**Background**

Installers who wire offices and data rooms end hundreds of shielded four-pair cables at patch panels, often in poor light and from behind a full rack. They need a shielded Cat6A keystone jack: an RJ45 socket that clips into a panel or wall plate and is joined to its cable on site. It is a mid-priced product. Cost matters, but a link that fails its test costs the installer more than the jack.

**Goals**

- The cable is ended by hand, without a punch-down tool. Finger and thumb need no more than 80 N.
- A wrongly wired jack can be opened again with an installer's usual hand tools.
- The jack goes into the panel and comes out from behind without tools, with its neighbours in place. One finger releases it with at most 25 N.
- With a plug in, near-end crosstalk loss is at least 54 dB at 100 MHz and 34 dB at 500 MHz.
- The cable's braid is connected to the plug's shell and to a metal panel.
- A latched plug withstands a pull of 75 N, and the jack a push of 30 N on the plug.
- Mass is at most 30 g.

**Constraints**

- Panel opening 14.7 x 19.3 mm in sheet of 1.5 to 1.6 mm; jacks side by side at 18.5 mm pitch.
- At most 35 mm of depth behind the panel, without the cable.
- Plugs to IEC 60603-7.
- Cables of 6 to 8 mm over the jacket; solid copper of 23 to 26 AWG, 0.95 to 1.4 mm over the insulation.
- Power over Ethernet at up to 57 V, 1 A a contact; 1,000 V test between contacts and to the shield.
- Indoor use at -10 to 60 °C.
- 500,000 a year.

# The design

Sizes are in mm. Positions run back from the front face (y) and up from its middle (z).

### What the brief loads

Three forces matter: 75 N forward from a latched plug, 30 N rearward from a plug pushed home, and the force that drives eight wires into their contacts. I take 25 N a wire, so 200 N, until it is measured. That is far above the 80 N allowed at the fingers, so the jack must contain a lever.

### Turning 80 N into 200 N

The wires lie in a cap, which slides forward onto eight insulation displacement contacts (IDCs).

| Way to drive the cap | Finger force | Result |
|---|---|---|
| Pressed straight on | 200 N | misses 80 N |
| One hinged door | about 125 N | misses 80 N |
| Two doors, squeezed together | about 63 N each | chosen |

Each door turns about a bar at y 14.4, z ±8.4, and shoulders inside it push the cap. Fingers press 13.1 behind the bar, level with the upper door's rear grip groove. With the door shut, the force is 100 x (2.9 + 0.2 x 10.4) / 13.1 = 38 N, at friction of 0.2. The worst place is 1.2 earlier, where the copper enters the slots and the door is 17 degrees open. There the shoulder's lever is 5.3, its slanting push is 111 N, and 111 x (5.3 + 2.1) / 13.1 = 63 N. The cap has R3 pads for the shoulders to slide on.

The bars are cast into the doors and lie under cast lips of the housing, so there are no loose pins. The lips end 0.1 from the doors' side walls, so a 1.2 bar works mainly in shear: 50 N / 1.13 mm² = 44 MPa. Each trough's mouth slopes outward and forward, while the cap's reaction pushes the bar rearward, away from it. Four small lugs are staked up to close the mouths.

### Keeping the doors shut

Cast hooks would save a piece. But a zinc arm 0.7 thick and 8.1 long, bent 0.6 to clear a catch, strains 3 x 0.7 x 0.6 / (2 x 8.1²) = 1.0%, and zinc yields near 0.3%. So a 0.25 stainless spring is staked into the lower door. Its two eyes snap over 0.6 barbs on the upper door. A screwdriver on the bridge between the arms frees both at once, and the lower door's shoulders stop them after about 0.9.

### One collar for 6 to 8 mm cable

A fixed bore that passes an 8 mm cable is loose on a 6 mm one. I split the collar. The upper half belongs to the upper door; the lower half is a saddle that slides 3.75 in the lower door. The gap between their ribs closes from 8.8 to 5.05. A cable tie just ahead of the flanges draws the halves together onto the folded-back braid. The tie's head is turned up, clear of the next jack.

The shield path runs from the ribs through saddle, doors and lock spring to the housing, then through two ground springs to the plug's shell. The housing also touches the panel.

### Crosstalk between the split pairs

RJ45 puts pair 4-5 between the wires of pair 3-6. With all contacts in one row, 3 couples mostly to 4, and 6 to 5. I part odd and even contacts into two rows, 2.6 apart, so that 3 lies nearer to 5 and 6 nearer to 4. This takes back much of the coupling. Small capacitor plates and a coil on the board's inner layers work against the rest; the program does not draw them. The IDCs stand as one pair in each corner.

### Fitting the stack behind the panel

The board stands across the jack, so the stack is short: carrier to y 10.7, board to 12.3, blades to 22.4, cap to 24.8, lower door to 31.9 and collar to 38. The panel's front lies at 8.0 and its sheet is at least 1.5 thick, so at most 28.5 stands behind it. The doors open up and down, so the width stays at 16.6.

### Holding the panel

A fixed wedge, 1.5 deep, hooks over the panel's front at the opening's lower edge, and a sprung latch holds the upper edge. The latch must sink 1.75 at its hook. In zinc, an arm 0.81 thick and 9.6 long would strain 3 x 0.81 x 1.75 / (2 x 9.6²) = 2.3% and stay bent, so the latch is acetal. A finger behind the panel, 5.6 from the root, bends a root section of 10.1 x 0.81 (I = 0.45 mm⁴) and needs 6 x 2,800 x 0.45 x 1.75 / (5.6² x (3 x 9.6 - 5.6)) = 18 N to free it, or about 20 N as the arm thickens toward the hook.

### Materials and processes at 500,000 a year

| Piece | Material | Process, and what it asks |
|---|---|---|
| Housing | zinc, nickel plated | Die cast with four slides; draft 0.5° outside, mostly 1° in the bay |
| Doors, saddle | zinc, nickel plated | Die cast; even walls, door roofs 0.9 |
| Lock spring, ground springs | 301 stainless | Progressive die; bend radius at least four thicknesses |
| Panel latch | acetal | Moulded; rounded root |
| Contact carrier, wire cap | PA6 V0 | Moulded; flows into ribs of 0.42 and small teeth |
| IDC block | PC V0 | Moulded; slits free its snap arms |
| Plug contacts | phosphor bronze, gold where the plug slides | Progressive die; bend radius twice the 0.35 strip |
| IDCs | phosphor bronze, tinned | Progressive die; slot of 0.32 in 0.4 strip |
| Board | FR4, 1.6, four layers | Etched and drilled |

Folded steel would be lighter than zinc, but wedge, hinge lips, latch seat and plug shoulders would become separate pieces or joints. The casting has them all. Thin walls keep it under the mass limit. The cable tie is bought.

### Order of assembly

1. Press the plug contacts into the carrier and solder them to the board.
2. Stitch the IDCs into the block and press their tails into the board.
3. Slide the ground springs into the housing, then the core, until the block snaps into the side windows. Add the cap.
4. Stake the lock spring into the lower door and slide in the saddle.
5. Hook in both doors and stake the lugs.
6. Slide the latch in from behind, through the open upper door's window.

### Check against the brief

| Target | Verdict |
|---|---|
| Closing force 80 N | To be tested: about 63 N by calculation; thick wire may want pliers, which would be a miss: above 25 x 80 / 63 = 32 N a wire, the blades' mouths or the doors' lever must change |
| Opened again | To be tested: cut the tie, push the bridge; 0.9 of travel clears the 0.6 barbs, but the spring is then near its limit |
| Panel release 25 N, no tool | To be tested: about 20 N by calculation |
| Crosstalk 54 and 34 dB | Missed by estimate with the worst test plug, at 53.8 and 33.4 dB; 58.7 and 35.1 dB with a middle one; to be tested |
| Shield path | Continuous; resistance to be tested |
| Plug pull 75 N | Met by calculation: two shoulders of 1.07 x 0.72 carry 49 MPa, and zinc yields near 210; the collar rests on the panel |
| Plug push 30 N | Met by calculation: about 20 MPa, mostly bending, in the snap arms and in the latch's root; PC yields near 60, acetal at 60 °C near 40 |
| Mass 30 g | About 22.5 g, to be weighed |
| Opening, sheet, pitch | Met: nose 14.5 x 16.1 in 14.7 x 19.3, slot 1.7 for 1.6, width 16.6 at 18.5, which leaves 1.9 between neighbours |
| Depth 35 | Met: 28.5 at most |
| IEC 60603-7 plug | Port 11.9 wide, contacts at 1.02; to be gauged |
| Cable 6 to 8 | Not yet shown: 5.05 to 8.8 between ribs leaves 0.4 a side for the folded braid at 8; measure the thickest braid, and lower the ribs if it binds |
| Wires 23 to 26 AWG | Slot 0.32 is narrower than the thinnest copper, 0.40; joints to be tested, as is the click of 0.95 to 1.4 insulation past necks of 0.9 into seats of 1.4 |
| 57 V, 1 A, 1,000 V | To be tested; the hairpins stand 0.37 apart |
| -10 to 60 °C | To be tested: the latch stays bent 0.35 in the panel and may creep |
| Cost at 500,000 a year | Not worked out; needs makers' prices before release |

With the worst plug, crosstalk misses its targets by less than my estimate may err. Before release, the capacitor plates and the coil must be trimmed on the first boards until that plug passes too, and the thickness of the boards' thin core must be held.

Weak spots still open:
- An open door must not be forced. Its stop lies 1.1 from the bar, so 10 N at the collar presses 10 x 23.6 / 1.1 = 215 N on the ridge's edge and bruises it. The stop must move farther from the bar.
- The lock spring reaches an estimated 0.67% at its stop, close to the 0.7% from which it still springs back. The shoulders must come 0.1 nearer, for about 0.60%.
- PA6 melts below soldering temperature, so the joints must be made quickly. PA46 is the fallback for the carrier.
- Without its tie, the saddle holds by friction only, so a tie must be packed with each jack.
- Sheet thicker than 1.6 leaves almost no play in the slot.

design.py (build123d, millimetres) builds the pieces and their assembly, and ends with product, the parts list, where each made piece names the folder of its shop programs. Its other words: bodies: what moves as one, the first standing still; joins: how the copies of a body hold; joints: a tree, each at 0 in the pose drawn; after: joints that move first; holds_by: the pair that keeps a setting, or hand, or load; lifted: off the floor for this move; flexible: thin and springy; stops: copies that meet at the end of a range; followers: pushed along until they touch; order: each copy with the way it comes from, and how far; show: about six seconds of the product at work; stands: false if it is held, hung or bolted down; mounted: what a wall, door or bench holds; set: formed after fitting; comes_out: pulls right out; pushed: stays until it is moved on; part_of: the larger machine; limbs: a latch, tab or flap that bends as part of its piece; yearly: how many are made in a year; spec: the ratings, loads, sizes and flows of such a product; turn: leaves its place by turning; tools: tool points with their payload.

FILE: design.py
"""Shielded Cat6A tool-free keystone jack. The port faces -y; pieces are drawn about the middle of the front face."""
from math import cos, radians, sin, tan

from build123d import *


DRAFT, CORE_DRAFT = 0.5, 1                    # outside and inside
LEAN, CORE_LEAN = tan(radians(DRAFT)), tan(radians(CORE_DRAFT))
EDGE, CORE_R = 0.15, 0.3                      # outer edges and inside corners
GAP, PLAY = 0.1, 0.2                          # seams and clearances a side; spare way at catches and seats
SIDES = (-1, 1)

# Housing: keystone face, for a panel opening of 14.7 x 19.3 in sheet of 1.5 to 1.6
NOSE_W, NOSE_H, NOSE_L = 14.5, 16.1, 9.7
BODY_W, COLLAR_END, COLLAR_BEVEL = 16.6, 16.1, 2.3
HOOK_Y = 8.0                                  # wedge and latch bear on the panel's front here
WEDGE_Y, WEDGE_LAND, WEDGE_H = 6.0, 0.3, 1.5
WEDGE_W = 8.8
RIDGE_W, RIDGE_Y, RIDGE_RAMP, RIDGE_TOP = 15.6, 10.6, 1.2, 8.85
LABEL_W, LABEL_Z, LABEL_DEPTH = 12.4, (3.5, 7.4), 0.3
WINDOW_Y, WINDOW_H = (12.7, 14.4), 4.9
# Port: RJ45 jack, IEC 60603-7
PORT_W, PORT_FLOOR, PORT_ROOF = 11.9, -4.5, 2.4
STEP_W, STEP_Z, NOTCH_W, NOTCH_Z = 6.2, -6.2, 4.1, -6.9
CATCH_Y, PLUG_STOP, PITCH = 1.6, 7.7, 1.02
GROOVE_X, GROOVE_Y, GROOVE_Z, GROOVE_W = 6.5, 1.0, -0.85, 2.8
RELIEF_Y, RELIEF_W = 9.0, 12.7
LOFT_W, LOFT_TOP = 9.6, 6.8                   # room for the contacts above the plug
BAY_W, BAY_H, BAY_R = 14.6, 14.0, 1.5         # room for board and block; its corners brace the hinges
# Hinges and latch seat
HINGE_Y, HINGE_Z, BAR_D, TROUGH_W, MOUTH = 14.4, 8.4, 1.2, 1.35, 45   # a bar enters its trough down a sloping mouth
DOOR_SWING, STOP_X, STOP_H = 90, (7.5, 8.15), 3.0
SEAT_X, SEAT_END, LIP_Y, LIP_TOP = (5.25, 7.35), 19.4, 14.1, 10.2
LOWER_LIP_X, LOWER_LIP_Y = 2.0, 14.5
LUG_X, LUG, DENT_Y = (3.4, 4.4), 0.5, 12.5    # staked up beside the bars
SLOT_X, SLOT_Y, SLOT_Z = 6.4, 15.75, (8.0, 8.95)   # for the latch's runners
KEEPER_W, KEEPER_Y, KEEPER_H = 2.4, 18.4, 0.3      # a barb behind the latch

# Doors
DOOR_H, DOOR_INSIDE, ROOF_Z, DOOR_R = 9.6, 7.6, 8.7, 2.0
UPPER_END, LOWER_END, CORNER = 33.6, 31.9, (1.0, 1.3)
UPPER_BACK, LOWER_BACK = 29.9, 30.8           # inside of the rear walls
GRIPS, GRIP_W, GRIP_DEPTH = ((22.9, 8.2), (25.2, 9.0), (27.5, 9.8)), 0.45, 0.25   # y and length of each groove
LENGTH, FLANGE_T, FLANGE_R, NECK_R, NECK_BLEND, BORE_R, JAW_Z = 38.0, 0.8, 6.15, 5.35, 0.7, 4.7, 2.25
RIBS, RIB_PITCH, RIB_W, RIB_H, RIB_END = 11, 0.6, 0.55, 0.3, 36.4
PUSHER_X, PUSHER_T = 5.5, 1.0
POCKET_X, POCKET_TOP_X, POCKET_Y, POCKET_FOOT = (5.85, 7.4), 3.55, (30.8, 32.2), (33.0, -3.4)
LEG_X, LEG_Z, EYE_Z = 4.95, -5.0, (-0.7, 1.5)
LEG_RAMP = (0.9, 2.4)                         # the lower door slides up it if the upper is shut first
BOSS_R, BOSS_Z, RECESS_X, RECESS_Z, RECESS_DEPTH = 4.85, -4.4, 5.3, -5.2, 0.5
GUIDE_Y, GUIDE_X, SADDLE_Y, RAIL_W = 29.1, 5.7, 29.9, 0.7
SADDLE_LIFT = EYE_Z[1] + JAW_Z
# Door lock
LOCK_Y, BARB_W, BARB_H, BARB_HOOK, BARB_LAND, BARB_FOOT, LOCK_SPARE = 28.9, 0.8, 0.6, 0.08, 0.2, (30.4, -3.1), 0.3
LOCK_T, LOCK_R, LOCK_BEND, ARM_X, BRIDGE = 0.25, 1.0, 6, (4.4, 7.3), (2.0, -4.8)
FOOT_X, FOOT_Y, FINGER_W, FINGER_Y = 5.3, 25.0, 3.4, (17.0, 24.2)
ARM_Y, FOOT_Z = LOCK_Y - LOCK_T / 2, LOCK_T / 2 - ROOF_Z
LOCK_LINE = [(FINGER_Y[0], -NOSE_H / 2 - LOCK_T / 2), (FINGER_Y[1], FOOT_Z), (ARM_Y, FOOT_Z), (ARM_Y, 0.45), (ARM_Y - 1, 1.3)]
LOCK_EDGE = [(FOOT_X, -7.0), (ARM_X[1], -4.5)]                 # x and z at which the upright widens
LOCK_NOTCH = [BRIDGE, (ARM_X[0], -2.4), (ARM_X[0], EYE_Z[1])]  # round the cable
LOCK_EYE_X, LOCK_EYE_Z = (POCKET_X[0] - PLAY, POCKET_X[0] + BARB_W + PLAY), (-2.3, EYE_Z[0] + PLAY)
LOCK_ROOT, LOCK_STOP = LOCK_Y - LOCK_T - LOCK_R, LOCK_Y - LOCK_T - BARB_H - LOCK_SPARE
STUDS, STUD_D, STUD_HOLE, STUD_HEAD = [(s * 3.9, 26.3) for s in SIDES], 1.2, 1.3, (1.7, 0.65)

# Panel latch
LATCH_W, LATCH_TIP, LATCH_TOP, LATCH_BACK = (7.0, 8.6, 10.4), 5.5, 12.7, 11.6   # widths at tip, hook and heel
LATCH_NOSE = (10.3, 10.6)                     # low enough to duck under the panel's edge
LATCH_CREST, LATCH_HEEL, LATCH_END = (17.6, 10.7), 9.5, SEAT_END - GAP
LATCH_RIB = [(13.1, 10.1), (13.1, 9.7), (HINGE_Y, 9.7), (15.0, 10.2)]   # just clears the ridge when pressed
LATCH_ROOT, LATCH_T, LATCH_BEND = (17.6, 10.3), 0.82, 10.5

# Board, contacts and carrier
CORE_W, CORE_H = BAY_W - 2 * GAP, BAY_H - 2 * GAP
BOARD_Y, BOARD_T, BOARD_H, TAIL_OUT = 10.7, 1.6, 13.0, 0.6   # its top edge stands clear of the shell
BOARD_BACK = BOARD_Y + BOARD_T
CONTACT_W, CONTACT_WIDE, CONTACT_T, CONTACT_R, CONTACT_HOLE = 0.45, 0.65, 0.35, 0.7, 0.65
CONTACT_NOSE, CONTACT_KNEE, CONTACT_SLOPE, CONTACT_BEAM, WIDE_BEAM = 2.4, 2.95, 21, 7.5, 1.5
# Odd and even contacts part into two rows: 3 then lies nearer to 5 than to 4, and 6 nearer to 4 than to 5, which takes back most of their crosstalk
TAIL_Z, JOGGLE_Y, JOGGLE_Z = (5.7, 3.1), (4.0, 6.6), 4.8
CONTACTS = [((n - 3.5) * PITCH, TAIL_Z[n % 2]) for n in range(8)]   # pins 1 to 8
WALL, WALL_W, EAR_W, TIGHT = 1.15, 12.1, 2.0, 0.02
COMB_SLOT, COMB_Z, ANCHOR_TOP, ANCHOR_END, FEET_W = 0.6, 2.3, 6.5, 9.9, 6.8
# Ground springs: a plug of 11.68 presses each bow 0.26 flatter
SPRING_W, SPRING_T, SPRING_R, SPRING_HUMP, SPRING_HEEL, SPRING_CREST = 2.6, 0.1, 0.5, 0.87, 9.2, 3.5
SPRING_LINE = [(y, SPRING_T / 2 + SPRING_HUMP * (y == SPRING_CREST)) for y in (BOARD_Y - GAP, SPRING_HEEL, SPRING_CREST, 1.8, 1.35)]
SPRING_TOOTH = [(SPRING_W / 2 + out, y) for out, y in ((0, 10.2), (0.22, 10.2), (0.22, 10.0), (0, 9.4))]

# IDCs for 23 to 26 AWG (IEC 60352-4), block and cap
IDC_W, IDC_WAIST, IDC_TIP, IDC_NECK, IDC_T, IDC_L = 2.2, 1.3, 1.7, 1.4, 0.4, 10.1
IDC_SLOT, IDC_MOUTH, IDC_ROOT, IDC_WIRE = 0.32, (1.1, 0.8), 4.5, 8.4   # tapered arms spring back from 23 AWG
IDC_TAIL, IDC_HOLE, IDC_EYE = 0.96, 1.0, (-1.5, 0.5)                  # press-fit tail (IEC 60352-5)
IDC_BELLY, IDC_BELLY_Y = 1.15, (-1.15, -0.5)                          # the hole squeezes the eye's legs together here
IDC_EDGE = [(IDC_TAIL / 4, -BOARD_T - TAIL_OUT), *[(IDC_BELLY / 2, y) for y in IDC_BELLY_Y], (IDC_TAIL / 2, 0), (IDC_NECK / 2, 0), (IDC_NECK / 2, 2 * TAIL_OUT),
            (IDC_W / 2, 3 * TAIL_OUT), (IDC_W / 2, IDC_ROOT), (IDC_WAIST / 2, IDC_WIRE), (IDC_TIP / 2, IDC_L)]
IDC_FORK = [(IDC_MOUTH[0] / 2, IDC_L), (IDC_SLOT / 2, IDC_L - IDC_MOUTH[1])]
IDC_X, IDC_Z = 4.3, (4.4, 1.8, -1.8, -4.4)    # a pair in each corner
IDCS = [(s * IDC_X, z) for s in SIDES for z in IDC_Z]
BLOCK_FLOOR, FLOOR_T, LEAD_IN, KEY_X = 15.3, 1.4, 0.45, (2.85, 3.9)
SNAP_Y, SNAP_ROOT, SNAP_W, SNAP_SLIT, SNAP_BARB, SNAP_LAND = WINDOW_Y[1] - GAP, 19.8, 4.4, 1.0, 0.6, 0.3
CAP_STROKE, CAP_SPARE = 2.2, 0.3              # the doors' push, and the way left to the block when they are shut
CAP_FRONT, CAP_BACK, CAP_T, CAP_R, PAD_R, PAD_Z, FIN_Y = 18.7, 24.8, 1.6, 0.5, 3.0, 5.5, 13.4
BLOCK_END = CAP_BACK - CAP_T - CAP_SPARE
CAP_HOLE, CAP_RING, CAP_ROOM, STUB_X = 3.5, (4.35, 5.35, 0.8), 5.7, 5.6
WIRE_SEAT, WIRE_NECK, WIRE_MOUTH, BLADE_GROOVE = 1.4, 0.9, 1.6, 0.8   # for insulation of 0.95 to 1.4
WIRE_Y, BLADE_END = BOARD_BACK + IDC_WIRE - GAP, BOARD_BACK + IDC_L + CAP_SPARE + PLAY


def forward(y):
    return Plane.XZ.offset(-y)


def rearward(y):
    return Plane((0, y, 0), x_dir=(-1, 0, 0), z_dir=(0, 1, 0))


def both_flanks(x0, x1):
    """Planes from which one section is drawn out from x0 to x1, and from -x1 to -x0."""
    return Plane.YZ.offset(x0), Plane.YZ.offset(-x1)


def outline(*corners, mode=Mode.ADD):
    return Polygon(*corners, align=None, mode=mode)


def span(u0, u1, v0, v1, mode=Mode.ADD):
    with Locations(((u0 + u1) / 2, (v0 + v1) / 2)):
        Rectangle(abs(u1 - u0), abs(v1 - v0), mode=mode)


def both_sides(*corners):
    """An outline and its mirror image across the middle."""
    for s in SIDES:
        outline(*[(s * u, v) for u, v in corners][::s])


def symmetric(*edge, mode=Mode.ADD):
    """One outline from an edge and its mirror image across the middle."""
    return outline(*edge, *[(-u, v) for u, v in edge[::-1]], mode=mode)


def mouth(off, z):
    """A point at height z on the sloping line that passes so far behind the upper hinge."""
    return HINGE_Y + off / sin(radians(MOUTH)) - (z - HINGE_Z) / tan(radians(MOUTH)), z


def hinge_troughs():
    ahead, behind = -BAR_D / 2, TROUGH_W / 2
    with BuildPart() as troughs:
        with BuildSketch(Plane.YZ):
            with Locations((HINGE_Y, HINGE_Z)):
                Circle(TROUGH_W / 2)
            outline(mouth(ahead, NOSE_H / 2 - GAP), mouth(behind, HINGE_Z + behind * cos(radians(MOUTH))), mouth(behind, LIP_TOP), mouth(ahead, LIP_TOP))
            mirror(about=Plane.XZ)
        extrude(amount=BODY_W, both=True)
    return troughs.part


def make_housing(staked=True):
    """Cast lips hook over the doors' bars and the latch's runners; four small lugs are staked up to close the hinges' mouths."""
    top, troughs = NOSE_H / 2, hinge_troughs()
    door_stop, lug = [mouth(-BAR_D / 2, z) for z in (RIDGE_TOP, top - GAP)], mouth(-BAR_D / 2, RIDGE_TOP - GAP)
    with BuildPart() as housing:
        with BuildSketch(forward(NOSE_L)):
            RectangleRounded(NOSE_W, NOSE_H, 2 * EDGE)
        extrude(amount=NOSE_L, taper=DRAFT)
        fillet(faces().sort_by(Axis.Y)[0].edges(), EDGE)
        with BuildSketch(rearward(NOSE_L)):   # collar
            RectangleRounded(BODY_W, NOSE_H, EDGE)
        extrude(amount=COLLAR_END - NOSE_L, taper=DRAFT)
        with BuildSketch(Plane.YZ):
            outline((COLLAR_END - COLLAR_BEVEL, top), (COLLAR_END, top - COLLAR_BEVEL), (COLLAR_END, top))
            mirror(about=Plane.XZ)
        extrude(amount=BODY_W, both=True, mode=Mode.SUBTRACT)
        with BuildSketch(Plane.YZ):           # ridges, which stop the open doors
            outline((RIDGE_Y, top - GAP), (RIDGE_Y + RIDGE_RAMP, RIDGE_TOP), *door_stop)
            mirror(about=Plane.XZ)
        extrude(amount=RIDGE_W / 2, both=True)
        with BuildSketch(Plane.YZ):           # fixed wedge
            outline((WEDGE_Y, GAP - top), (HOOK_Y - WEDGE_LAND, -top - WEDGE_H), (HOOK_Y, -top - WEDGE_H), (HOOK_Y, GAP - top))
        extrude(amount=WEDGE_W / 2, both=True)
        with BuildSketch(Plane.YZ):           # seats in the doors' windows
            span(RIDGE_Y + RIDGE_RAMP, SEAT_END, BAY_H / 2 - 0.4, top)
            mirror(about=Plane.XZ)
        extrude(amount=SEAT_X[1], both=True)
        with BuildSketch(*both_flanks(*SEAT_X)):   # rails and their lips
            outline((LIP_Y, LIP_TOP), (LIP_Y, top), (SEAT_END, top), (SEAT_END, DOOR_H))
        extrude(amount=SEAT_X[1] - SEAT_X[0])
        with BuildSketch(*both_flanks(LOWER_LIP_X, SEAT_X[1])):
            span(LOWER_LIP_Y, SEAT_END, -DOOR_H, -top)
        extrude(amount=SEAT_X[1] - LOWER_LIP_X)
        add(troughs, mode=Mode.SUBTRACT)
        if staked:
            for mode, corners in ((Mode.ADD, [lug, mouth(-BAR_D / 2, lug[1] - LUG), (lug[0] + LUG, lug[1])]),
                                  (Mode.SUBTRACT, [(DENT_Y - LUG, RIDGE_TOP), (DENT_Y, RIDGE_TOP - LUG), (DENT_Y, RIDGE_TOP)])):
                with BuildSketch(*both_flanks(*LUG_X)):
                    outline(*corners)
                    mirror(about=Plane.XZ)
                extrude(amount=LUG_X[1] - LUG_X[0], mode=mode)
        with BuildSketch(forward(SEAT_END)):
            span(-SLOT_X, SLOT_X, *SLOT_Z)
        extrude(amount=SEAT_END - SLOT_Y, mode=Mode.SUBTRACT)
        with BuildSketch(Plane.YZ):           # the latch's heel snaps over this barb
            outline((KEEPER_Y, SLOT_Z[0]), (SEAT_END, SLOT_Z[0]), (KEEPER_Y + PLAY, SLOT_Z[0] + KEEPER_H), (KEEPER_Y, SLOT_Z[0] + KEEPER_H))
        extrude(amount=KEEPER_W / 2, both=True)
        with BuildSketch(rearward(COLLAR_END)):   # pads that stop each door when it is shut
            for s in SIDES:
                span(s * STOP_X[0], s * STOP_X[1], -STOP_H / 2, STOP_H / 2)
        extrude(amount=GAP + (HINGE_Z - COLLAR_BEVEL - STOP_H / 2) * LEAN)
        with BuildSketch(rearward(BOARD_Y)):  # bay, with a ledge for the board at each side
            RectangleRounded(BAY_W, BAY_H, BAY_R)
        extrude(amount=SEAT_END - BOARD_Y, taper=-CORE_DRAFT, mode=Mode.SUBTRACT)
        with BuildSketch(forward(BOARD_Y)):   # clear of the IDCs' tails
            RectangleRounded(RELIEF_W, BAY_H, CORE_R + GAP)
        extrude(amount=BOARD_Y - RELIEF_Y, taper=CORE_DRAFT, mode=Mode.SUBTRACT)
        with BuildSketch(rearward(CATCH_Y)):  # room for plug and contacts
            span(-PORT_W / 2, PORT_W / 2, PORT_FLOOR, PORT_ROOF)
            span(-LOFT_W / 2, LOFT_W / 2, PORT_ROOF, LOFT_TOP)
            fillet(vertices().group_by(Axis.Y)[-1], CORE_R)
        extrude(amount=RELIEF_Y - CATCH_Y, taper=-DRAFT, mode=Mode.SUBTRACT)
        with BuildSketch(rearward(PLUG_STOP - PLAY)):   # seat for the carrier's wall
            span(-WALL_W / 2, WALL_W / 2, 0, LOFT_TOP + GAP)
            fillet(vertices().group_by(Axis.Y)[-1], CORE_R)
        extrude(amount=RELIEF_Y - PLUG_STOP + PLAY, taper=-CORE_DRAFT, mode=Mode.SUBTRACT)
        with BuildSketch(rearward(GROOVE_Y)):   # grooves for the ground springs
            span(-GROOVE_X, GROOVE_X, GROOVE_Z - GROOVE_W / 2, GROOVE_Z + GROOVE_W / 2)
        extrude(amount=BOARD_Y - GROOVE_Y, taper=-DRAFT, mode=Mode.SUBTRACT)
        with BuildSketch(forward(BOARD_Y)):   # channel for the plug's latch, behind its two shoulders
            span(-STEP_W / 2 - GAP, STEP_W / 2 + GAP, -BAY_H / 2, 0)
        extrude(amount=BOARD_Y - CATCH_Y, taper=DRAFT, mode=Mode.SUBTRACT)
        with BuildSketch(rearward(0)):        # port
            span(-PORT_W / 2, PORT_W / 2, PORT_FLOOR, PORT_ROOF)
            span(-STEP_W / 2, STEP_W / 2, STEP_Z, PORT_FLOOR)
        extrude(amount=CATCH_Y, mode=Mode.SUBTRACT)
        chamfer(faces().sort_by(Axis.Y)[0].inner_wires()[0].edges(), EDGE)
        with BuildSketch(Plane.YZ):           # notch
            outline((0, 2 * EDGE - top), (CATCH_Y, NOTCH_Z), (CATCH_Y, STEP_Z), (0, STEP_Z))
        extrude(amount=NOTCH_W / 2, both=True, mode=Mode.SUBTRACT)
        with BuildSketch(rearward(0)):        # label recess
            span(-LABEL_W / 2, LABEL_W / 2, *LABEL_Z)
        extrude(amount=LABEL_DEPTH, taper=15, mode=Mode.SUBTRACT)
        with BuildSketch(Plane.YZ):           # side windows
            span(*WINDOW_Y, -WINDOW_H / 2, WINDOW_H / 2)
        extrude(amount=BODY_W, both=True, mode=Mode.SUBTRACT)
    return housing.part


def door_shell(end, back, heel):
    """What both doors share, roof up: channel, window, hinge bar and shoulders for the cap."""
    front, point = COLLAR_END + GAP, HINGE_Y - BAR_D / 2 / sin(radians(45))
    knee, window = HINGE_Z - (front - point), DOOR_INSIDE - ROOF_Z * CORE_LEAN
    with BuildPart() as door:
        with BuildSketch():
            span(-BODY_W / 2, BODY_W / 2, RIDGE_Y, end)
        extrude(amount=DOOR_H, taper=DRAFT)
        fillet(faces().sort_by(Axis.Z)[-1].edges().sort_by(Axis.Y)[-1], DOOR_R)
        fillet(edges().filter_by(lambda e: abs(e.center().X) > DOOR_INSIDE and e.center().Z > 1 and e.center().Y > front), EDGE)
        with BuildSketch(Plane.YZ):           # the nose turns about the bar
            outline((front + knee * LEAN, 0), (LENGTH, 0), (LENGTH, 2 * HINGE_Z), (point + HINGE_Z, 2 * HINGE_Z), (point, HINGE_Z), (front, knee))
            fillet(vertices().sort_by(Axis.X)[0], BAR_D / 2)
        extrude(amount=BODY_W, both=True, mode=Mode.INTERSECT)
        with BuildPart(mode=Mode.SUBTRACT):   # channel
            with BuildSketch():
                span(-DOOR_INSIDE, DOOR_INSIDE, RIDGE_Y, back)
            extrude(amount=ROOF_Z, taper=CORE_DRAFT)
            fillet(edges().filter_by(lambda e: e.center().Z > 1 and e.center().Y > front), CORE_R)
        with BuildSketch(Plane.XY.offset(HINGE_Z - BAR_D)):
            span(-window, window, RIDGE_Y, SEAT_END + 2 * GAP)
        extrude(amount=DOOR_H, mode=Mode.SUBTRACT)
        with BuildSketch(Plane.YZ):           # hinge bar
            with Locations((HINGE_Y, HINGE_Z)):
                Circle(BAR_D / 2)
        extrude(amount=DOOR_INSIDE, both=True)
        with BuildSketch(Plane.XY.offset(ROOF_Z).reverse()):   # shoulders that drive the cap home
            for s in SIDES:
                span(s * PUSHER_X, s * (DOOR_INSIDE + 2 * GAP), -CAP_BACK, -heel)
        extrude(amount=ROOF_Z - GAP, taper=DRAFT)
    return door.part


def half_collar(root):
    """A cable tie, packed loose, goes round both halves ahead of their flanges and draws them together."""
    with BuildPart() as collar:
        for start, radius in ((root, NECK_R), (LENGTH - FLANGE_T, FLANGE_R)):
            with BuildSketch(rearward(start)):
                Circle(radius)
                span(-radius, radius, -radius, JAW_Z, mode=Mode.SUBTRACT)
            extrude(amount=LENGTH - start)
        fillet(edges().filter_by(GeomType.CIRCLE).filter_by(lambda e: abs(e.radius - FLANGE_R) < GAP), EDGE)
    return collar.part


def cable_bore():
    """The bore of a half collar, with ribs that bite the cable's braid."""
    with BuildPart() as bore:
        with BuildSketch(forward(LENGTH)):
            Circle(BORE_R)
        extrude(amount=LENGTH - LOCK_Y)
        with BuildSketch(forward(RIB_END)):
            for n in range(RIBS):
                x = (n - RIBS // 2) * RIB_PITCH
                z = (BORE_R ** 2 - x ** 2) ** 0.5
                outline((x, z - RIB_H), (x + RIB_W / 2, z), (x, z + 2 * RIB_H), (x - RIB_W / 2, z))
        extrude(amount=RIB_END - UPPER_END, mode=Mode.SUBTRACT)
    return bore.part

def make_upper_door():
    shell, collar, bore = door_shell(UPPER_END, UPPER_BACK, CAP_BACK + PUSHER_T), half_collar(UPPER_END - 1), cable_bore()
    leg_y, leg_w, crest = LOWER_END + GAP, BODY_W / 2 - LEG_X, (LOCK_Y - BARB_H, EYE_Z[0] + BARB_HOOK)
    with BuildPart() as door:
        add([shell, collar])
        with BuildPart():                     # blend at the root of the collar
            with BuildSketch(rearward(UPPER_END - GAP)):
                Circle(NECK_R + NECK_BLEND + GAP)
            extrude(amount=NECK_BLEND + 2 * GAP, taper=45)
            split(bisect_by=Plane.XY.offset(JAW_Z))
        with BuildPart():                     # legs
            with BuildSketch(Plane.XY.reverse()):
                for s in SIDES:
                    span(s * LEG_X, s * BODY_W / 2, -leg_y, -UPPER_END)
            extrude(amount=-LEG_Z, taper=DRAFT)
            fillet(edges().group_by(Axis.Z)[0].filter_by(Axis.Y), leg_w / 2 - GAP)
        with BuildSketch(*both_flanks(DOOR_INSIDE, BODY_W / 2 - GAP / 5)):
            outline((leg_y - CORNER[0], 0), (leg_y + GAP, -CORNER[1] - GAP), (leg_y + GAP, 0))
        extrude(amount=BODY_W / 2 - GAP / 5 - DOOR_INSIDE)
        with BuildSketch(Plane.YZ):
            outline((leg_y, LEG_Z + LEG_RAMP[1]), (leg_y, LEG_Z), (leg_y + LEG_RAMP[0], LEG_Z))
        extrude(amount=BODY_W, both=True, mode=Mode.SUBTRACT)
        with BuildSketch():                   # room for the raised saddle
            span(-DOOR_INSIDE, DOOR_INSIDE, UPPER_BACK - 1, LOWER_BACK + 2 * PLAY)
        extrude(amount=EYE_Z[1], taper=CORE_DRAFT, mode=Mode.SUBTRACT)
        with BuildSketch(Plane.XY.offset(ROOF_Z).reverse()):   # ribs over the barbs
            for s in SIDES:
                span(s * (POCKET_X[0] - GAP), s * (DOOR_INSIDE + 2 * GAP), GAP - crest[0], -UPPER_BACK - 2 * GAP)
        extrude(amount=ROOF_Z - EYE_Z[1], taper=DRAFT)
        with BuildPart(mode=Mode.SUBTRACT):   # pockets beside the collar
            with BuildSketch(forward(UPPER_END)):
                both_sides((POCKET_X[0], EYE_Z[1]), (POCKET_X[1], EYE_Z[1]), (POCKET_X[1] + GAP, DOOR_H), (POCKET_TOP_X, DOOR_H), (POCKET_X[0], JAW_Z))
            extrude(amount=UPPER_END - POCKET_Y[0])
            with BuildSketch(Plane.YZ):
                outline((POCKET_Y[0], DOOR_H), (POCKET_Y[0], EYE_Z[1]), (POCKET_Y[1], EYE_Z[1]))
            extrude(amount=BODY_W, both=True, mode=Mode.SUBTRACT)
        with BuildSketch(*both_flanks(*POCKET_X)):   # eyes, which show the lock
            outline((UPPER_BACK, EYE_Z[1]), (UPPER_BACK, EYE_Z[0]), (POCKET_Y[1], EYE_Z[0]), POCKET_FOOT, (UPPER_END, POCKET_FOOT[1]), (UPPER_END, EYE_Z[1]))
        extrude(amount=POCKET_X[1] - POCKET_X[0], mode=Mode.SUBTRACT)
        for width, front in ((POCKET_X[1] - POCKET_X[0], LOCK_Y), (BARB_W, crest[0])):   # catch bars, and their hooked barbs
            with BuildSketch(*both_flanks(POCKET_X[0], POCKET_X[0] + width)):             # one long ramp meets the lock's tips, whichever door leads
                outline(crest, (crest[0], crest[1] - BARB_LAND), BARB_FOOT, (POCKET_Y[1], BARB_FOOT[1]), (POCKET_Y[1], EYE_Z[0]), (LOCK_Y, EYE_Z[0]))
                span(front, LENGTH, LEG_Z, 0, mode=Mode.INTERSECT)
            extrude(amount=width)
        add(bore, mode=Mode.SUBTRACT)
        with BuildSketch(forward(UPPER_END)):  # way for cable and saddle between the legs
            symmetric((LEG_X, 0), (LEG_X, EYE_Z[1] + GAP), ((BORE_R ** 2 - JAW_Z ** 2) ** 0.5, JAW_Z))
        extrude(amount=UPPER_END - LOCK_Y, mode=Mode.SUBTRACT)
        with BuildSketch(Plane.XY.offset(DOOR_H).reverse()):   # grip grooves
            for y, length in GRIPS:
                with Locations((0, -y)):
                    Rectangle(length, GRIP_W)
        extrude(amount=GRIP_DEPTH, taper=20, mode=Mode.SUBTRACT)
    return door.part


def make_lower_door():
    """Drawn roof up like the upper door, and turned over at the end. The backs of its shoulders keep the lock spring from being overbent."""
    shell = door_shell(LOWER_END, LOWER_BACK, LOCK_STOP)
    with BuildPart() as door:
        add(shell)
        with BuildSketch(Plane.XY.offset(ROOF_Z).reverse()):   # guide for the saddle
            span(-DOOR_INSIDE - 2 * GAP, DOOR_INSIDE + 2 * GAP, -GUIDE_Y, -LOWER_BACK - 2 * GAP)
        extrude(amount=ROOF_Z - CORNER[1], taper=DRAFT)
        with BuildSketch():
            span(-GUIDE_X - GAP, GUIDE_X + GAP, SADDLE_Y - GAP, LOWER_BACK + GAP / 2)
        extrude(amount=ROOF_Z, taper=DRAFT, mode=Mode.SUBTRACT)
        with BuildSketch():                   # opening for the saddle; a screwdriver reaches the lock spring through it
            span(-LEG_X - GAP, LEG_X + GAP, LOCK_Y - LOCK_T, UPPER_END)
        extrude(amount=DOOR_H, taper=DRAFT, mode=Mode.SUBTRACT)
        with BuildSketch(forward(UPPER_END)):  # the rear wall ends below the catch bars
            low = PLAY - BARB_FOOT[1]
            symmetric((DOOR_INSIDE, 0), (DOOR_INSIDE - GAP / 2, low), (GUIDE_X - GAP, low), (GUIDE_X - GAP, CORNER[1]))
        extrude(amount=UPPER_END - LOCK_Y, mode=Mode.SUBTRACT)
        with BuildPart(mode=Mode.SUBTRACT):   # recess round the saddle's boss
            with BuildSketch(forward(LOWER_END)):
                symmetric((RECESS_X, -RECESS_Z), (RECESS_X + GAP, DOOR_H + 1))
            extrude(amount=DOOR_R)
            with BuildSketch(Plane.YZ):
                span(CAP_BACK, LOWER_END - RECESS_DEPTH, 0, DOOR_H + GAP / 5)
                fillet(vertices().sort_by_distance((LENGTH, DOOR_H))[0], DOOR_R - RECESS_DEPTH)
            extrude(amount=BODY_W, both=True, mode=Mode.SUBTRACT)
        with BuildSketch(Plane.YZ):
            outline((LOWER_END - CORNER[0], 0), (LOWER_END, 0), (LOWER_END, CORNER[1]))
        extrude(amount=BODY_W, both=True, mode=Mode.SUBTRACT)
        for z, d, height in ((ROOF_Z, STUD_D, LOCK_T), (ROOF_Z - LOCK_T, *STUD_HEAD)):   # studs staked over the lock spring
            with Locations(*[(x, y, z - height / 2) for x, y in STUDS]):
                Cylinder(d / 2, height)
        mirror(about=Plane.XY, mode=Mode.REPLACE)
    return door.part


def make_saddle():
    """The lower half of the collar, on a plate that slides in the lower door. Drawn upside down."""
    collar, bore, foot = half_collar(LOWER_BACK - GAP), cable_bore(), BOSS_R - BOSS_Z
    with BuildPart() as saddle:
        add(collar)
        with BuildSketch(forward(LOWER_END - GAP)):   # round boss
            with Locations((0, -BOSS_Z)):
                Circle(BOSS_R - GAP / 2)
            outline((-BOSS_R, JAW_Z), (BOSS_R, JAW_Z), (BOSS_R - GAP / 2, -BOSS_Z), (GAP / 2 - BOSS_R, -BOSS_Z))
            span(-FLANGE_R, FLANGE_R, -FLANGE_R, JAW_Z, mode=Mode.SUBTRACT)
        extrude(amount=LOWER_END - LOWER_BACK + GAP)
        for half, end in ((BOSS_R, foot), (GUIDE_X - GAP, ROOF_Z)):   # plate, and its tongues in the guide
            with BuildSketch(Plane.XY.offset(JAW_Z)):
                span(-half, half, SADDLE_Y, LOWER_BACK)
            extrude(amount=end - JAW_Z, taper=DRAFT)
        with BuildSketch(Plane.XY.offset(JAW_Z)):   # rails on which the lock spring presses, so that the saddle stays where it is set
            for s in SIDES:
                span(s * (BOSS_R - RAIL_W), s * BOSS_R, LOCK_Y, SADDLE_Y + 2 * GAP)
        extrude(amount=ROOF_Z - JAW_Z - 2 * LOCK_R, taper=DRAFT)
        add(bore, mode=Mode.SUBTRACT)
        mirror(about=Plane.XY, mode=Mode.REPLACE)
    return saddle.part


def make_latch():
    root = [(LATCH_ROOT[0], LATCH_ROOT[1] - LATCH_T / 2), (LATCH_ROOT[0], SLOT_Z[0])]
    with BuildPart() as latch:
        with BuildSketch(Plane.YZ):
            with BuildLine():
                Polyline(LATCH_CREST, (NOSE_L, LATCH_BACK), (HOOK_Y, LATCH_BACK), (HOOK_Y, LATCH_TOP), (HOOK_Y - 3 * EDGE, LATCH_TOP),
                         (LATCH_TIP, LATCH_NOSE[1]), (LATCH_TIP, LATCH_NOSE[0]), *LATCH_RIB, *root, (LATCH_END, SLOT_Z[0]), (LATCH_END, LATCH_HEEL))
                TangentArc(LATCH_CREST, (LATCH_END, LATCH_HEEL), tangent=Vector(LATCH_CREST) - (NOSE_L, LATCH_BACK))
            make_face()
            fillet(vertices().filter_by_position(Axis.X, LATCH_TIP, HOOK_Y - GAP), PLAY)
            fillet(vertices().sort_by_distance(root[0])[0], 0.4)
        extrude(amount=LATCH_W[2], both=True)
        with BuildSketch():                   # it narrows toward the hook
            symmetric(*[(w / 2, y) for w, y in zip(LATCH_W, (LATCH_TIP, HOOK_Y, LATCH_END))])
        extrude(amount=LATCH_TOP, mode=Mode.INTERSECT)
        fillet(edges().filter_by(lambda e: abs(e.center().X) > 1 and e.center().Y > HOOK_Y + GAP and e.center().Z > LATCH_CREST[1]), EDGE)
        with BuildSketch(Plane.YZ):           # the rib is cored out between two cheeks
            outline(*LATCH_RIB)
        extrude(amount=LATCH_W[1] / 2 - 0.5, both=True, mode=Mode.SUBTRACT)
        with BuildSketch(Plane.XY.offset(SLOT_Z[0])):   # runners under the lips
            both_sides((LATCH_W[2] / 2, SLOT_Y), (SLOT_X - GAP, SLOT_Y), (SLOT_X - GAP, LATCH_END), (0, LATCH_END), (0, LATCH_ROOT[0]), (LATCH_W[2] / 2, LATCH_ROOT[0]))
        extrude(amount=SLOT_Z[1] - SLOT_Z[0])
        with BuildSketch(Plane.XY.offset(SLOT_Z[0])):   # the heel is hollowed, so that it bows over the housing's barb
            span(-LATCH_W[0] / 2, LATCH_W[0] / 2, KEEPER_Y - GAP / 2, SEAT_END)
        extrude(amount=SLOT_Z[1] - SLOT_Z[0], mode=Mode.SUBTRACT)
    return latch.part


def bent_strip(corners, width, thickness, radius):
    """Strip along a middle line of (y, z) corners."""
    with BuildPart() as strip:
        with BuildLine(Plane.YZ) as path:
            FilletPolyline(*corners, radius=radius + thickness / 2)
        with BuildSketch(Plane(path.wire() @ 0, x_dir=(1, 0, 0), z_dir=path.wire() % 0)):
            Rectangle(width, thickness)
        sweep()
    return strip.part


def contact_line(tail_z, tail=BOARD_BACK + TAIL_OUT, beam=CONTACT_BEAM):
    """From the tail in the board, through the carrier, round a hairpin and down to the tip in the comb."""
    top, slope = max(tail_z, JOGGLE_Z), radians(CONTACT_SLOPE)
    joggle = [(JOGGLE_Y[1], tail_z), (JOGGLE_Y[0], top)] if tail_z < top else []
    return [(tail, tail_z), *joggle, (CONTACT_NOSE, top), (CONTACT_NOSE, CONTACT_KNEE), (CONTACT_NOSE + beam * cos(slope), CONTACT_KNEE - beam * sin(slope))]


def plug_contact(tail_z):
    """The hairpin, which does the bending, is wider than the beam in the plug's slot; its shoulders seat on the carrier."""
    strips = [bent_strip(contact_line(tail_z), CONTACT_W, CONTACT_T, CONTACT_R), bent_strip(contact_line(tail_z, PLUG_STOP, WIDE_BEAM), CONTACT_WIDE, CONTACT_T, CONTACT_R)]
    with BuildPart() as contact:
        add(strips)
    return contact.part


def make_odd_contact():
    return plug_contact(TAIL_Z[0])


def make_even_contact():
    return plug_contact(TAIL_Z[1])


def make_ground_spring():
    strip = bent_strip(SPRING_LINE, SPRING_W, SPRING_T, SPRING_R)
    with BuildPart() as spring:
        add(strip)
        with BuildSketch():                   # teeth bite the groove's walls
            both_sides(*SPRING_TOOTH)
        extrude(amount=SPRING_T)
    return spring.part


def make_lock_spring():
    """Its foot is staked to the lower door, and its finger presses on the housing. Two arms press on the saddle, and their eyes catch
    the upper door's barbs; the bridge between them frees both at once."""
    strip = bent_strip(LOCK_LINE, 2 * ARM_X[1], LOCK_T, LOCK_R)
    with BuildPart() as lock:
        add(strip)
        with BuildSketch():
            for s in SIDES:
                span(s * FINGER_W / 2, s * BODY_W, HINGE_Y, FOOT_Y)
            with Locations(*STUDS):
                Circle(STUD_HOLE / 2)
        extrude(amount=-DOOR_H, mode=Mode.SUBTRACT)
        with BuildSketch(forward(LOWER_BACK)):
            both_sides((FOOT_X, -DOOR_H), (BODY_W, -DOOR_H), (BODY_W, LOCK_EDGE[1][1]), *LOCK_EDGE[::-1])
            symmetric(*LOCK_NOTCH)
            for s in SIDES:
                span(s * LOCK_EYE_X[0], s * LOCK_EYE_X[1], *LOCK_EYE_Z)
        extrude(amount=LOWER_BACK - FINGER_Y[1], mode=Mode.SUBTRACT)
    return lock.part


def make_carrier():
    side = (PORT_W - GAP) / 2
    ear = GROOVE_X + (PLUG_STOP - GROOVE_Y) * LEAN - SPRING_T - SPRING_HUMP * (SPRING_HEEL - PLUG_STOP) / (SPRING_HEEL - SPRING_CREST)
    slope = radians(CONTACT_SLOPE)            # the sprung tips rest on the ends of their slots
    rest = CONTACT_KNEE - (PLUG_STOP + WALL - CONTACT_NOSE) * tan(slope) - CONTACT_T / 2 / cos(slope)
    with BuildPart() as carrier:
        with BuildSketch(rearward(PLUG_STOP)):   # the wall that stops the plug; its two horns bear the contacts' push against the housing's roof
            span(-side, side, PORT_FLOOR, LOFT_TOP + GAP)
            fillet(vertices().group_by(Axis.Y)[-1], CORE_R)
            span(-ear, ear, GROOVE_Z - EAR_W / 2, GROOVE_Z + EAR_W / 2)   # ears keep the ground springs in their grooves
            span(-LOFT_W / 2, LOFT_W / 2, ANCHOR_TOP, DOOR_H, mode=Mode.SUBTRACT)
            for x, _ in CONTACTS:
                span(x - COMB_SLOT / 2, x + COMB_SLOT / 2, rest, COMB_Z, mode=Mode.SUBTRACT)
        extrude(amount=WALL)
        with BuildSketch(rearward(PLUG_STOP + WALL)):   # anchor: it clamps the contacts ahead of their solder joints
            span(-LOFT_W / 2, LOFT_W / 2, COMB_Z, ANCHOR_TOP)
        extrude(amount=ANCHOR_END - PLUG_STOP - WALL)
        with BuildSketch(forward(ANCHOR_END)):
            with Locations(*CONTACTS):
                Rectangle(CONTACT_W - TIGHT, CONTACT_T - TIGHT)
        extrude(amount=ANCHOR_END - PLUG_STOP, mode=Mode.SUBTRACT)
        with BuildSketch(rearward(PLUG_STOP + WALL)):   # feet on the board, clear of its pads
            with Locations(*[(0, z) for z in (sum(TAIL_Z) / 2, GROOVE_Z, PORT_FLOOR + WALL / 2)]):
                Rectangle(FEET_W, WALL)
        extrude(amount=BOARD_Y - PLUG_STOP - WALL)
    return carrier.part


def make_board():
    with BuildPart() as board:
        with BuildSketch():
            RectangleRounded(CORE_W, BOARD_H, BAY_R)
            with Locations(*CONTACTS):
                Circle(CONTACT_HOLE / 2, mode=Mode.SUBTRACT)
            with Locations(*IDCS):
                Circle(IDC_HOLE / 2, mode=Mode.SUBTRACT)
        extrude(amount=BOARD_T)
    return board.part


def make_idc():
    with BuildPart() as idc:
        with BuildSketch():
            symmetric(*IDC_EDGE, *IDC_FORK)
            for start, end in ((IDC_ROOT, IDC_L + IDC_SLOT), IDC_EYE):   # the wire's slot, and the tail's eye
                with Locations((0, (start + end) / 2)):
                    SlotOverall(end - start, IDC_SLOT, rotation=90, mode=Mode.SUBTRACT)
        extrude(amount=IDC_T)
    return idc.part


def make_block():
    side, inner = CORE_W / 2, CORE_W / 2 - WALL
    with BuildPart() as block:
        for plane, floor, depth in ((forward(BLOCK_FLOOR), 0, BLOCK_FLOOR - BOARD_BACK), (rearward(BLOCK_FLOOR), FLOOR_T, BLOCK_END - BLOCK_FLOOR)):
            with BuildSketch(plane):          # a skirt on the board, and a well for the cap
                RectangleRounded(CORE_W, CORE_H, BAY_R)
            extrude(amount=depth, taper=DRAFT)
            with BuildSketch(plane.offset(floor)):
                RectangleRounded(2 * inner, CORE_H - 2 * WALL, CAP_R)
            extrude(amount=depth - floor, taper=-DRAFT, mode=Mode.SUBTRACT)
        chamfer(faces().sort_by(Axis.Y)[-1].inner_wires()[0].edges(), LEAD_IN)
        with BuildSketch():                   # barbs for the housing's windows
            both_sides((side - CAP_R, WINDOW_Y[0]), (side - GAP, WINDOW_Y[0]), (side + SNAP_BARB, SNAP_Y - SNAP_LAND), (side + SNAP_BARB, SNAP_Y), (side - CAP_R, SNAP_Y))
        extrude(amount=SNAP_W / 2 - GAP, both=True)
        with BuildSketch(*both_flanks(inner - SNAP_BARB - GAP, CORE_W)):   # slits free the snap arms from walls, board and floor
            outline((BOARD_BACK, SNAP_W / 2 - GAP / 2), (SNAP_ROOT, SNAP_W / 2 + GAP / 2), (SNAP_ROOT, SNAP_W / 2 + SNAP_SLIT), (BOARD_BACK, SNAP_W / 2 + SNAP_SLIT + GAP))
            fillet(vertices().group_by(Axis.X)[-1], CORE_R)
            mirror(about=Plane.XZ)
            span(BOARD_BACK, WINDOW_Y[0], -SNAP_W / 2, SNAP_W / 2)
        extrude(amount=CORE_W - inner + SNAP_BARB + GAP, mode=Mode.SUBTRACT)
        with BuildSketch(rearward(BLOCK_FLOOR)):
            for s in SIDES:
                span(s * (inner - SNAP_BARB - GAP), s * inner, -SNAP_W / 2 - GAP, SNAP_W / 2 + GAP)
            Rectangle(WALL + 2 * GAP, CORE_H - 2 * WALL)   # for the cap's fin
            with Locations(*IDCS):            # the blades are stitched in here before they meet the board
                Rectangle(IDC_T - TIGHT, IDC_W - TIGHT)
        extrude(amount=FLOOR_T, mode=Mode.SUBTRACT)
        for _, z in IDCS[:4]:                 # funnels for them
            with BuildSketch(Plane.XY.offset(z)):
                both_sides((IDC_X - LEAD_IN, BLOCK_FLOOR), (IDC_X + LEAD_IN, BLOCK_FLOOR), (IDC_X, BLOCK_FLOOR + 2 * LEAD_IN))
            extrude(amount=(IDC_W - TIGHT) / 2, both=True, mode=Mode.SUBTRACT)
        with BuildSketch(rearward(BOARD_BACK)):   # clear of the contacts' solder joints
            span(CONTACTS[0][0] - 1, CONTACTS[-1][0] + 1, 0, CORE_H)
        extrude(amount=2 * TAIL_OUT, mode=Mode.SUBTRACT)
        with BuildSketch(forward(BLOCK_END)):  # keyway: the cap fits one way up
            span(KEY_X[0] - PLAY, KEY_X[1] + PLAY, 0, CORE_H)
        extrude(amount=BLOCK_END - CAP_FRONT + CAP_SPARE + GAP, taper=DRAFT, mode=Mode.SUBTRACT)
    return block.part

def make_cap():
    width, height, plate = CORE_W - 2 * WALL - GAP, CORE_H - 2 * WALL - GAP, CAP_BACK - CAP_T
    with BuildPart() as cap:
        with BuildSketch(forward(CAP_BACK)):
            RectangleRounded(CORE_W, CORE_H, CAP_R)
        extrude(amount=CAP_T)
        with BuildSketch(Plane.YZ):              # broad curves for the doors' shoulders to slide on
            span(plate, CAP_BACK, PAD_Z, CORE_H)
            with Locations((CAP_BACK - PAD_R, PAD_Z)):
                Circle(PAD_R, mode=Mode.SUBTRACT)
            mirror(about=Plane.XZ)
        extrude(amount=CORE_W, both=True, mode=Mode.SUBTRACT)
        with BuildSketch(forward(plate)):        # two banks with room for the pairs between, set back for the wires' cut ends, and a key
            RectangleRounded(width, height, CAP_R)
            Rectangle(CAP_ROOM, height, mode=Mode.SUBTRACT)
            for s in SIDES:
                span(s * STUB_X, s * width, IDC_Z[-1] - WIRE_NECK / 2, IDC_Z[0] + WIRE_NECK / 2, mode=Mode.SUBTRACT)
            span(*KEY_X, 0, CORE_H / 2)
        extrude(amount=plate - CAP_FRONT, taper=DRAFT)
        with BuildSketch(rearward(CAP_BACK)):    # ring round the end of the jacket
            Circle(CAP_RING[1])
            Circle(CAP_RING[0], mode=Mode.SUBTRACT)
        extrude(amount=CAP_RING[2])
        with BuildSketch(forward(CAP_BACK)):     # cable hole
            Circle(CAP_HOLE)
        extrude(amount=CAP_T, mode=Mode.SUBTRACT)
        with BuildSketch(rearward(CAP_FRONT)):   # grooves for the blades
            with GridLocations(2 * IDC_X, 0, 2, 1):
                Rectangle(BLADE_GROOVE, CORE_H)
        extrude(amount=BLADE_END - CAP_FRONT, taper=DRAFT, mode=Mode.SUBTRACT)
        with BuildSketch(Plane.YZ):              # a wire clicks through the neck into its seat, which drives it home
            neck = -WIRE_SEAT / 2 - GAP
            with Locations(*[(WIRE_Y, z) for z in IDC_Z]):
                edge = [(CAP_FRONT - WIRE_Y, WIRE_MOUTH / 2), (neck, WIRE_NECK / 2), (0, WIRE_NECK / 2)]
                outline(*[(y, -z) for y, z in edge], *edge[::-1])
                Circle(WIRE_SEAT / 2)
        extrude(amount=CORE_W, both=True, mode=Mode.SUBTRACT)
        with BuildSketch(forward(CAP_BACK)):     # the fin parts the pairs, and keeps the cap from cocking in the block
            Rectangle(WALL, height + 2 * CAP_T * LEAN)
        extrude(amount=CAP_BACK - FIN_Y, taper=DRAFT)
        chamfer(faces().sort_by(Axis.Y)[0].edges().filter_by(Axis.X), 2 * LEAD_IN)
    return cap.part


if __name__ == "__main__":
    jack = Pos(0, 0, DOOR_H)
    odd_contact, even_contact, idc, spring = make_odd_contact(), make_even_contact(), make_idc(), make_ground_spring()
    groove = GROOVE_X - GROOVE_Y * LEAN
    assembly = Compound(children=[
        jack * make_housing(),  # Housing-1
        jack * make_upper_door(),  # Upper door-1
        jack * make_lower_door(),  # Lower door-1
        jack * make_saddle(),  # Cable saddle-1
        jack * make_lock_spring(),  # Lock spring-1
        jack * make_latch(),  # Panel latch-1
        jack * make_carrier(),  # Contact carrier-1
        *[jack * Pos(x, 0, 0) * odd_contact for x, _ in CONTACTS[0::2]],  # Odd contact
        *[jack * Pos(x, 0, 0) * even_contact for x, _ in CONTACTS[1::2]],  # Even contact
        jack * Pos(0, BOARD_BACK, 0) * Rot(90, 0, 0) * make_board(),  # Circuit board-1
        *[jack * Pos(x - IDC_T / 2, BOARD_BACK, z) * Rot(0, 90, 0) * idc for x, z in IDCS],  # IDC
        jack * make_block(),  # IDC block-1
        jack * make_cap(),  # Wire cap-1
        *[jack * Pos(s * groove, 0, GROOVE_Z) * Rot(0, 0, -s * DRAFT) * Rot(0, -s * 90, 0) * spring for s in SIDES],  # Ground spring
    ])

LEADS = [f"{kind} contact-{n}" for kind in ("Odd", "Even") for n in range(1, 5)]
BLADES, SPRINGS = [f"IDC-{n}" for n in range(1, 9)], ["Ground spring-1", "Ground spring-2"]
UPPER_HINGE, LOWER_HINGE = [{"at": [0, HINGE_Y, DOOR_H + s * HINGE_Z], "axis": [s, 0, 0]} for s in (1, -1)]
UNLOCKED, OPEN = {"lock": LOCK_BEND}, {"upper door": DOOR_SWING, "lower door": DOOR_SWING}

product = {
    "name": "Shielded Cat6A keystone jack",
    "yearly": 500000,
    "pieces": {
        "Housing": {"folder": "housing", "material": "zinc", "finish": "nickel", "set": True},
        "Upper door": {"folder": "upper_door", "material": "zinc", "finish": "nickel"},
        "Lower door": {"folder": "lower_door", "material": "zinc", "finish": "nickel", "set": True},
        "Cable saddle": {"folder": "cable_saddle", "material": "zinc", "finish": "nickel"},
        "Lock spring": {"folder": "lock_spring", "material": "stainless spring steel 301", "finish": "stainless steel"},
        "Panel latch": {"folder": "panel_latch", "material": "acetal (POM)", "finish": "white plastic"},
        "Contact carrier": {"folder": "contact_carrier", "material": "PA6 V0", "finish": "black plastic"},
        # Contacts and IDCs are of C52100, extra hard
        "Odd contact": {"folder": "odd_contact", "material": "phosphor bronze", "finish": "gold", "flexible": True},
        "Even contact": {"folder": "even_contact", "material": "phosphor bronze", "finish": "gold", "flexible": True},
        "Circuit board": {"folder": "circuit_board", "material": "FR4"},
        "IDC": {"folder": "idc", "material": "phosphor bronze", "finish": "tin"},
        "IDC block": {"folder": "idc_block", "material": "PC V0", "finish": "grey plastic"},
        "Wire cap": {"folder": "wire_cap", "material": "PA6 V0", "finish": "grey plastic"},
        "Ground spring": {"folder": "ground_spring", "material": "stainless spring steel 301", "finish": "stainless steel", "flexible": True},
    },
    "bodies": {"frame": ["Housing-1"], "upper": ["Upper door-1"], "lower": ["Lower door-1", "Lock spring-1"], "saddle": ["Cable saddle-1"], "cap": ["Wire cap-1"]},
    # The ground springs are also held by their teeth
    "joins": [*[[lead, other, how] for lead in LEADS for other, how in (("Contact carrier-1", "press"), ("Circuit board-1", "solder"))],
              *[[blade, other, "press"] for blade in BLADES for other in ("IDC block-1", "Circuit board-1")],
              ["IDC block-1", "Housing-1", "snap"], ["Panel latch-1", "Housing-1", "snap"], ["Lower door-1", "Lock spring-1", "stake"]],
    # The lock holds the doors only when shut; open, they swing freely. They may also move together, the upper outermost
    "joints": [
        {"name": "upper door", "type": "hinge", "on": "frame", "moves": "upper", **UPPER_HINGE,
         "range": [0, DOOR_SWING], "after": UNLOCKED, "holds_by": ["lock", "Upper door-1"]},
        {"name": "lower door", "type": "hinge", "on": "frame", "moves": "lower", **LOWER_HINGE,
         "range": [0, DOOR_SWING], "after": {**UNLOCKED, "upper door": DOOR_SWING}, "holds_by": ["lock", "Upper door-1"], "lifted": True},
        {"name": "saddle", "type": "slide", "on": "lower", "moves": "saddle", "at": [0, SADDLE_Y, DOOR_H + BOSS_Z], "axis": [0, 0, 1],
         "range": [0, SADDLE_LIFT], "holds_by": ["lock", "Cable saddle-1"]},
        {"name": "cap", "type": "slide", "on": "frame", "moves": "cap", "at": [0, CAP_FRONT, DOOR_H], "axis": [0, 1, 0],
         "range": [-CAP_SPARE, 12], "after": {**UNLOCKED, **OPEN}, "comes_out": True, "lifted": True},
    ],
    "limbs": [
        {"name": "latch", "of": "Panel latch-1", "box": [[-SEAT_X[0], 0, SLOT_Z[1] + GAP], [SEAT_X[0], LATCH_ROOT[0] - GAP, LATCH_TOP + 1]],
         "at": [0, LATCH_ROOT[0], DOOR_H + LATCH_ROOT[1]], "axis": [1, 0, 0], "range": [0, LATCH_BEND]},
        {"name": "lock", "of": "Lock spring-1", "box": [[-DOOR_INSIDE, LOCK_ROOT, -DOOR_H], [DOOR_INSIDE, LOWER_END, EYE_Z[1]]],
         "at": [0, LOCK_ROOT, DOOR_H + FOOT_Z], "axis": [1, 0, 0], "range": [0, LOCK_BEND]},
    ],
    "followers": [{"joint": "cap", "between": ["Wire cap-1", "Upper door-1"], "pushed": True}],   # both doors push it
    "stops": [*[{"joint": f"{door.lower()} door", "at": at, "between": [f"{door} door-1", "Housing-1"]} for door in ("Upper", "Lower") for at in (0, DOOR_SWING)],
              {"joint": "saddle", "at": 0, "between": ["Cable saddle-1", "Lower door-1"]},
              {"joint": "saddle", "at": SADDLE_LIFT, "between": ["Cable saddle-1", "Upper door-1"]},
              {"joint": "cap", "at": -CAP_SPARE, "between": ["Wire cap-1", "IDC block-1"]}],
    "order": [
        {"put": ["Housing-1"]},
        {"put": SPRINGS, "from": [0, 1, 0], "travel": 20},
        {"group": "contact set", "steps": [{"put": ["Contact carrier-1"]}, {"put": LEADS, "from": [0, -1, 0], "travel": 14}]},
        {"group": "blade set", "steps": [{"put": ["IDC block-1"]}, {"put": BLADES, "from": [0, -1, 0], "travel": 14}]},
        {"group": "core", "steps": [{"put": ["Circuit board-1"]},
                                    {"put": ["@contact set"], "from": [0, -1, 0], "travel": 5},
                                    {"put": ["@blade set"], "from": [0, 1, 0], "travel": 5}]},
        {"put": ["@core"], "from": [0, 1, 0], "travel": 24},
        {"put": ["Wire cap-1"], "from": [0, 1, 0], "travel": 12},
        {"group": "sprung door", "steps": [{"put": ["Lower door-1"]}, {"put": ["Lock spring-1"], "from": [0, 0, 1], "travel": 12},
                                           {"put": ["Cable saddle-1"], "from": [0, 0, 1], "travel": 12}]},
        {"put": ["@sprung door"], "turn": {**LOWER_HINGE, "angle": 60}, "path": [[0, -1.5, -1.5], [0, 0, -12]]},
        {"put": ["Upper door-1"], "turn": {**UPPER_HINGE, "angle": 60}, "path": [[0, -1.5, 1.5], [0, 0, 12]]},
        {"put": ["Panel latch-1"], "from": [0, 1, 0], "travel": 16},   # once the lugs are staked, through the window of the open door
    ],
    "show": [{"move": {"latch": LATCH_BEND}, "seconds": 0.4}, {"move": {"latch": 0}, "seconds": 0.3},
             {"move": UNLOCKED, "seconds": 0.2}, {"move": OPEN, "seconds": 1.1},
             {"move": {"cap": 12}, "seconds": 0.7}, {"move": {"cap": CAP_STROKE}, "seconds": 0.7},
             {"move": {"upper door": 0, "lower door": 0}, "seconds": 1.7}, {"move": {"lock": 0}, "seconds": 0.2},
             {"move": {"saddle": SADDLE_LIFT}, "seconds": 0.7}],
    "stands": False, "mounted": ["Housing-1"], "part_of": "patch panel",
    "spec": {"size": [BODY_W, LENGTH, DOOR_H + LATCH_TOP], "grams": 22.5, "volts": 57,   # the highest supply of power over Ethernet
             "mates": [["Housing-1", "keystone jack"], ["Housing-1", "RJ45 jack"]],
             "swap": {"pull": [0, 1, 0], "grip": "Upper door-1", "release": "latch", "tools": False},   # it is first rocked off its wedge
             "amps": {"Odd contact-1": 1, "Even contact-1": 1, "IDC-1": 1},
             "loads": [{"on": "Housing-1", "newtons": 75, "way": [0, -1, 0], "at": [NOTCH_W / 2, CATCH_Y, DOOR_H + STEP_Z]},
                       {"on": "Contact carrier-1", "newtons": 30, "way": [0, 1, 0], "at": [0, PLUG_STOP, DOOR_H + GROOVE_Z]},
                       {"on": "Wire cap-1", "newtons": 200, "way": [0, -1, 0], "at": [PUSHER_X, CAP_BACK, DOOR_H]}]},   # plug pulled, plug pushed, eight wires driven home
}
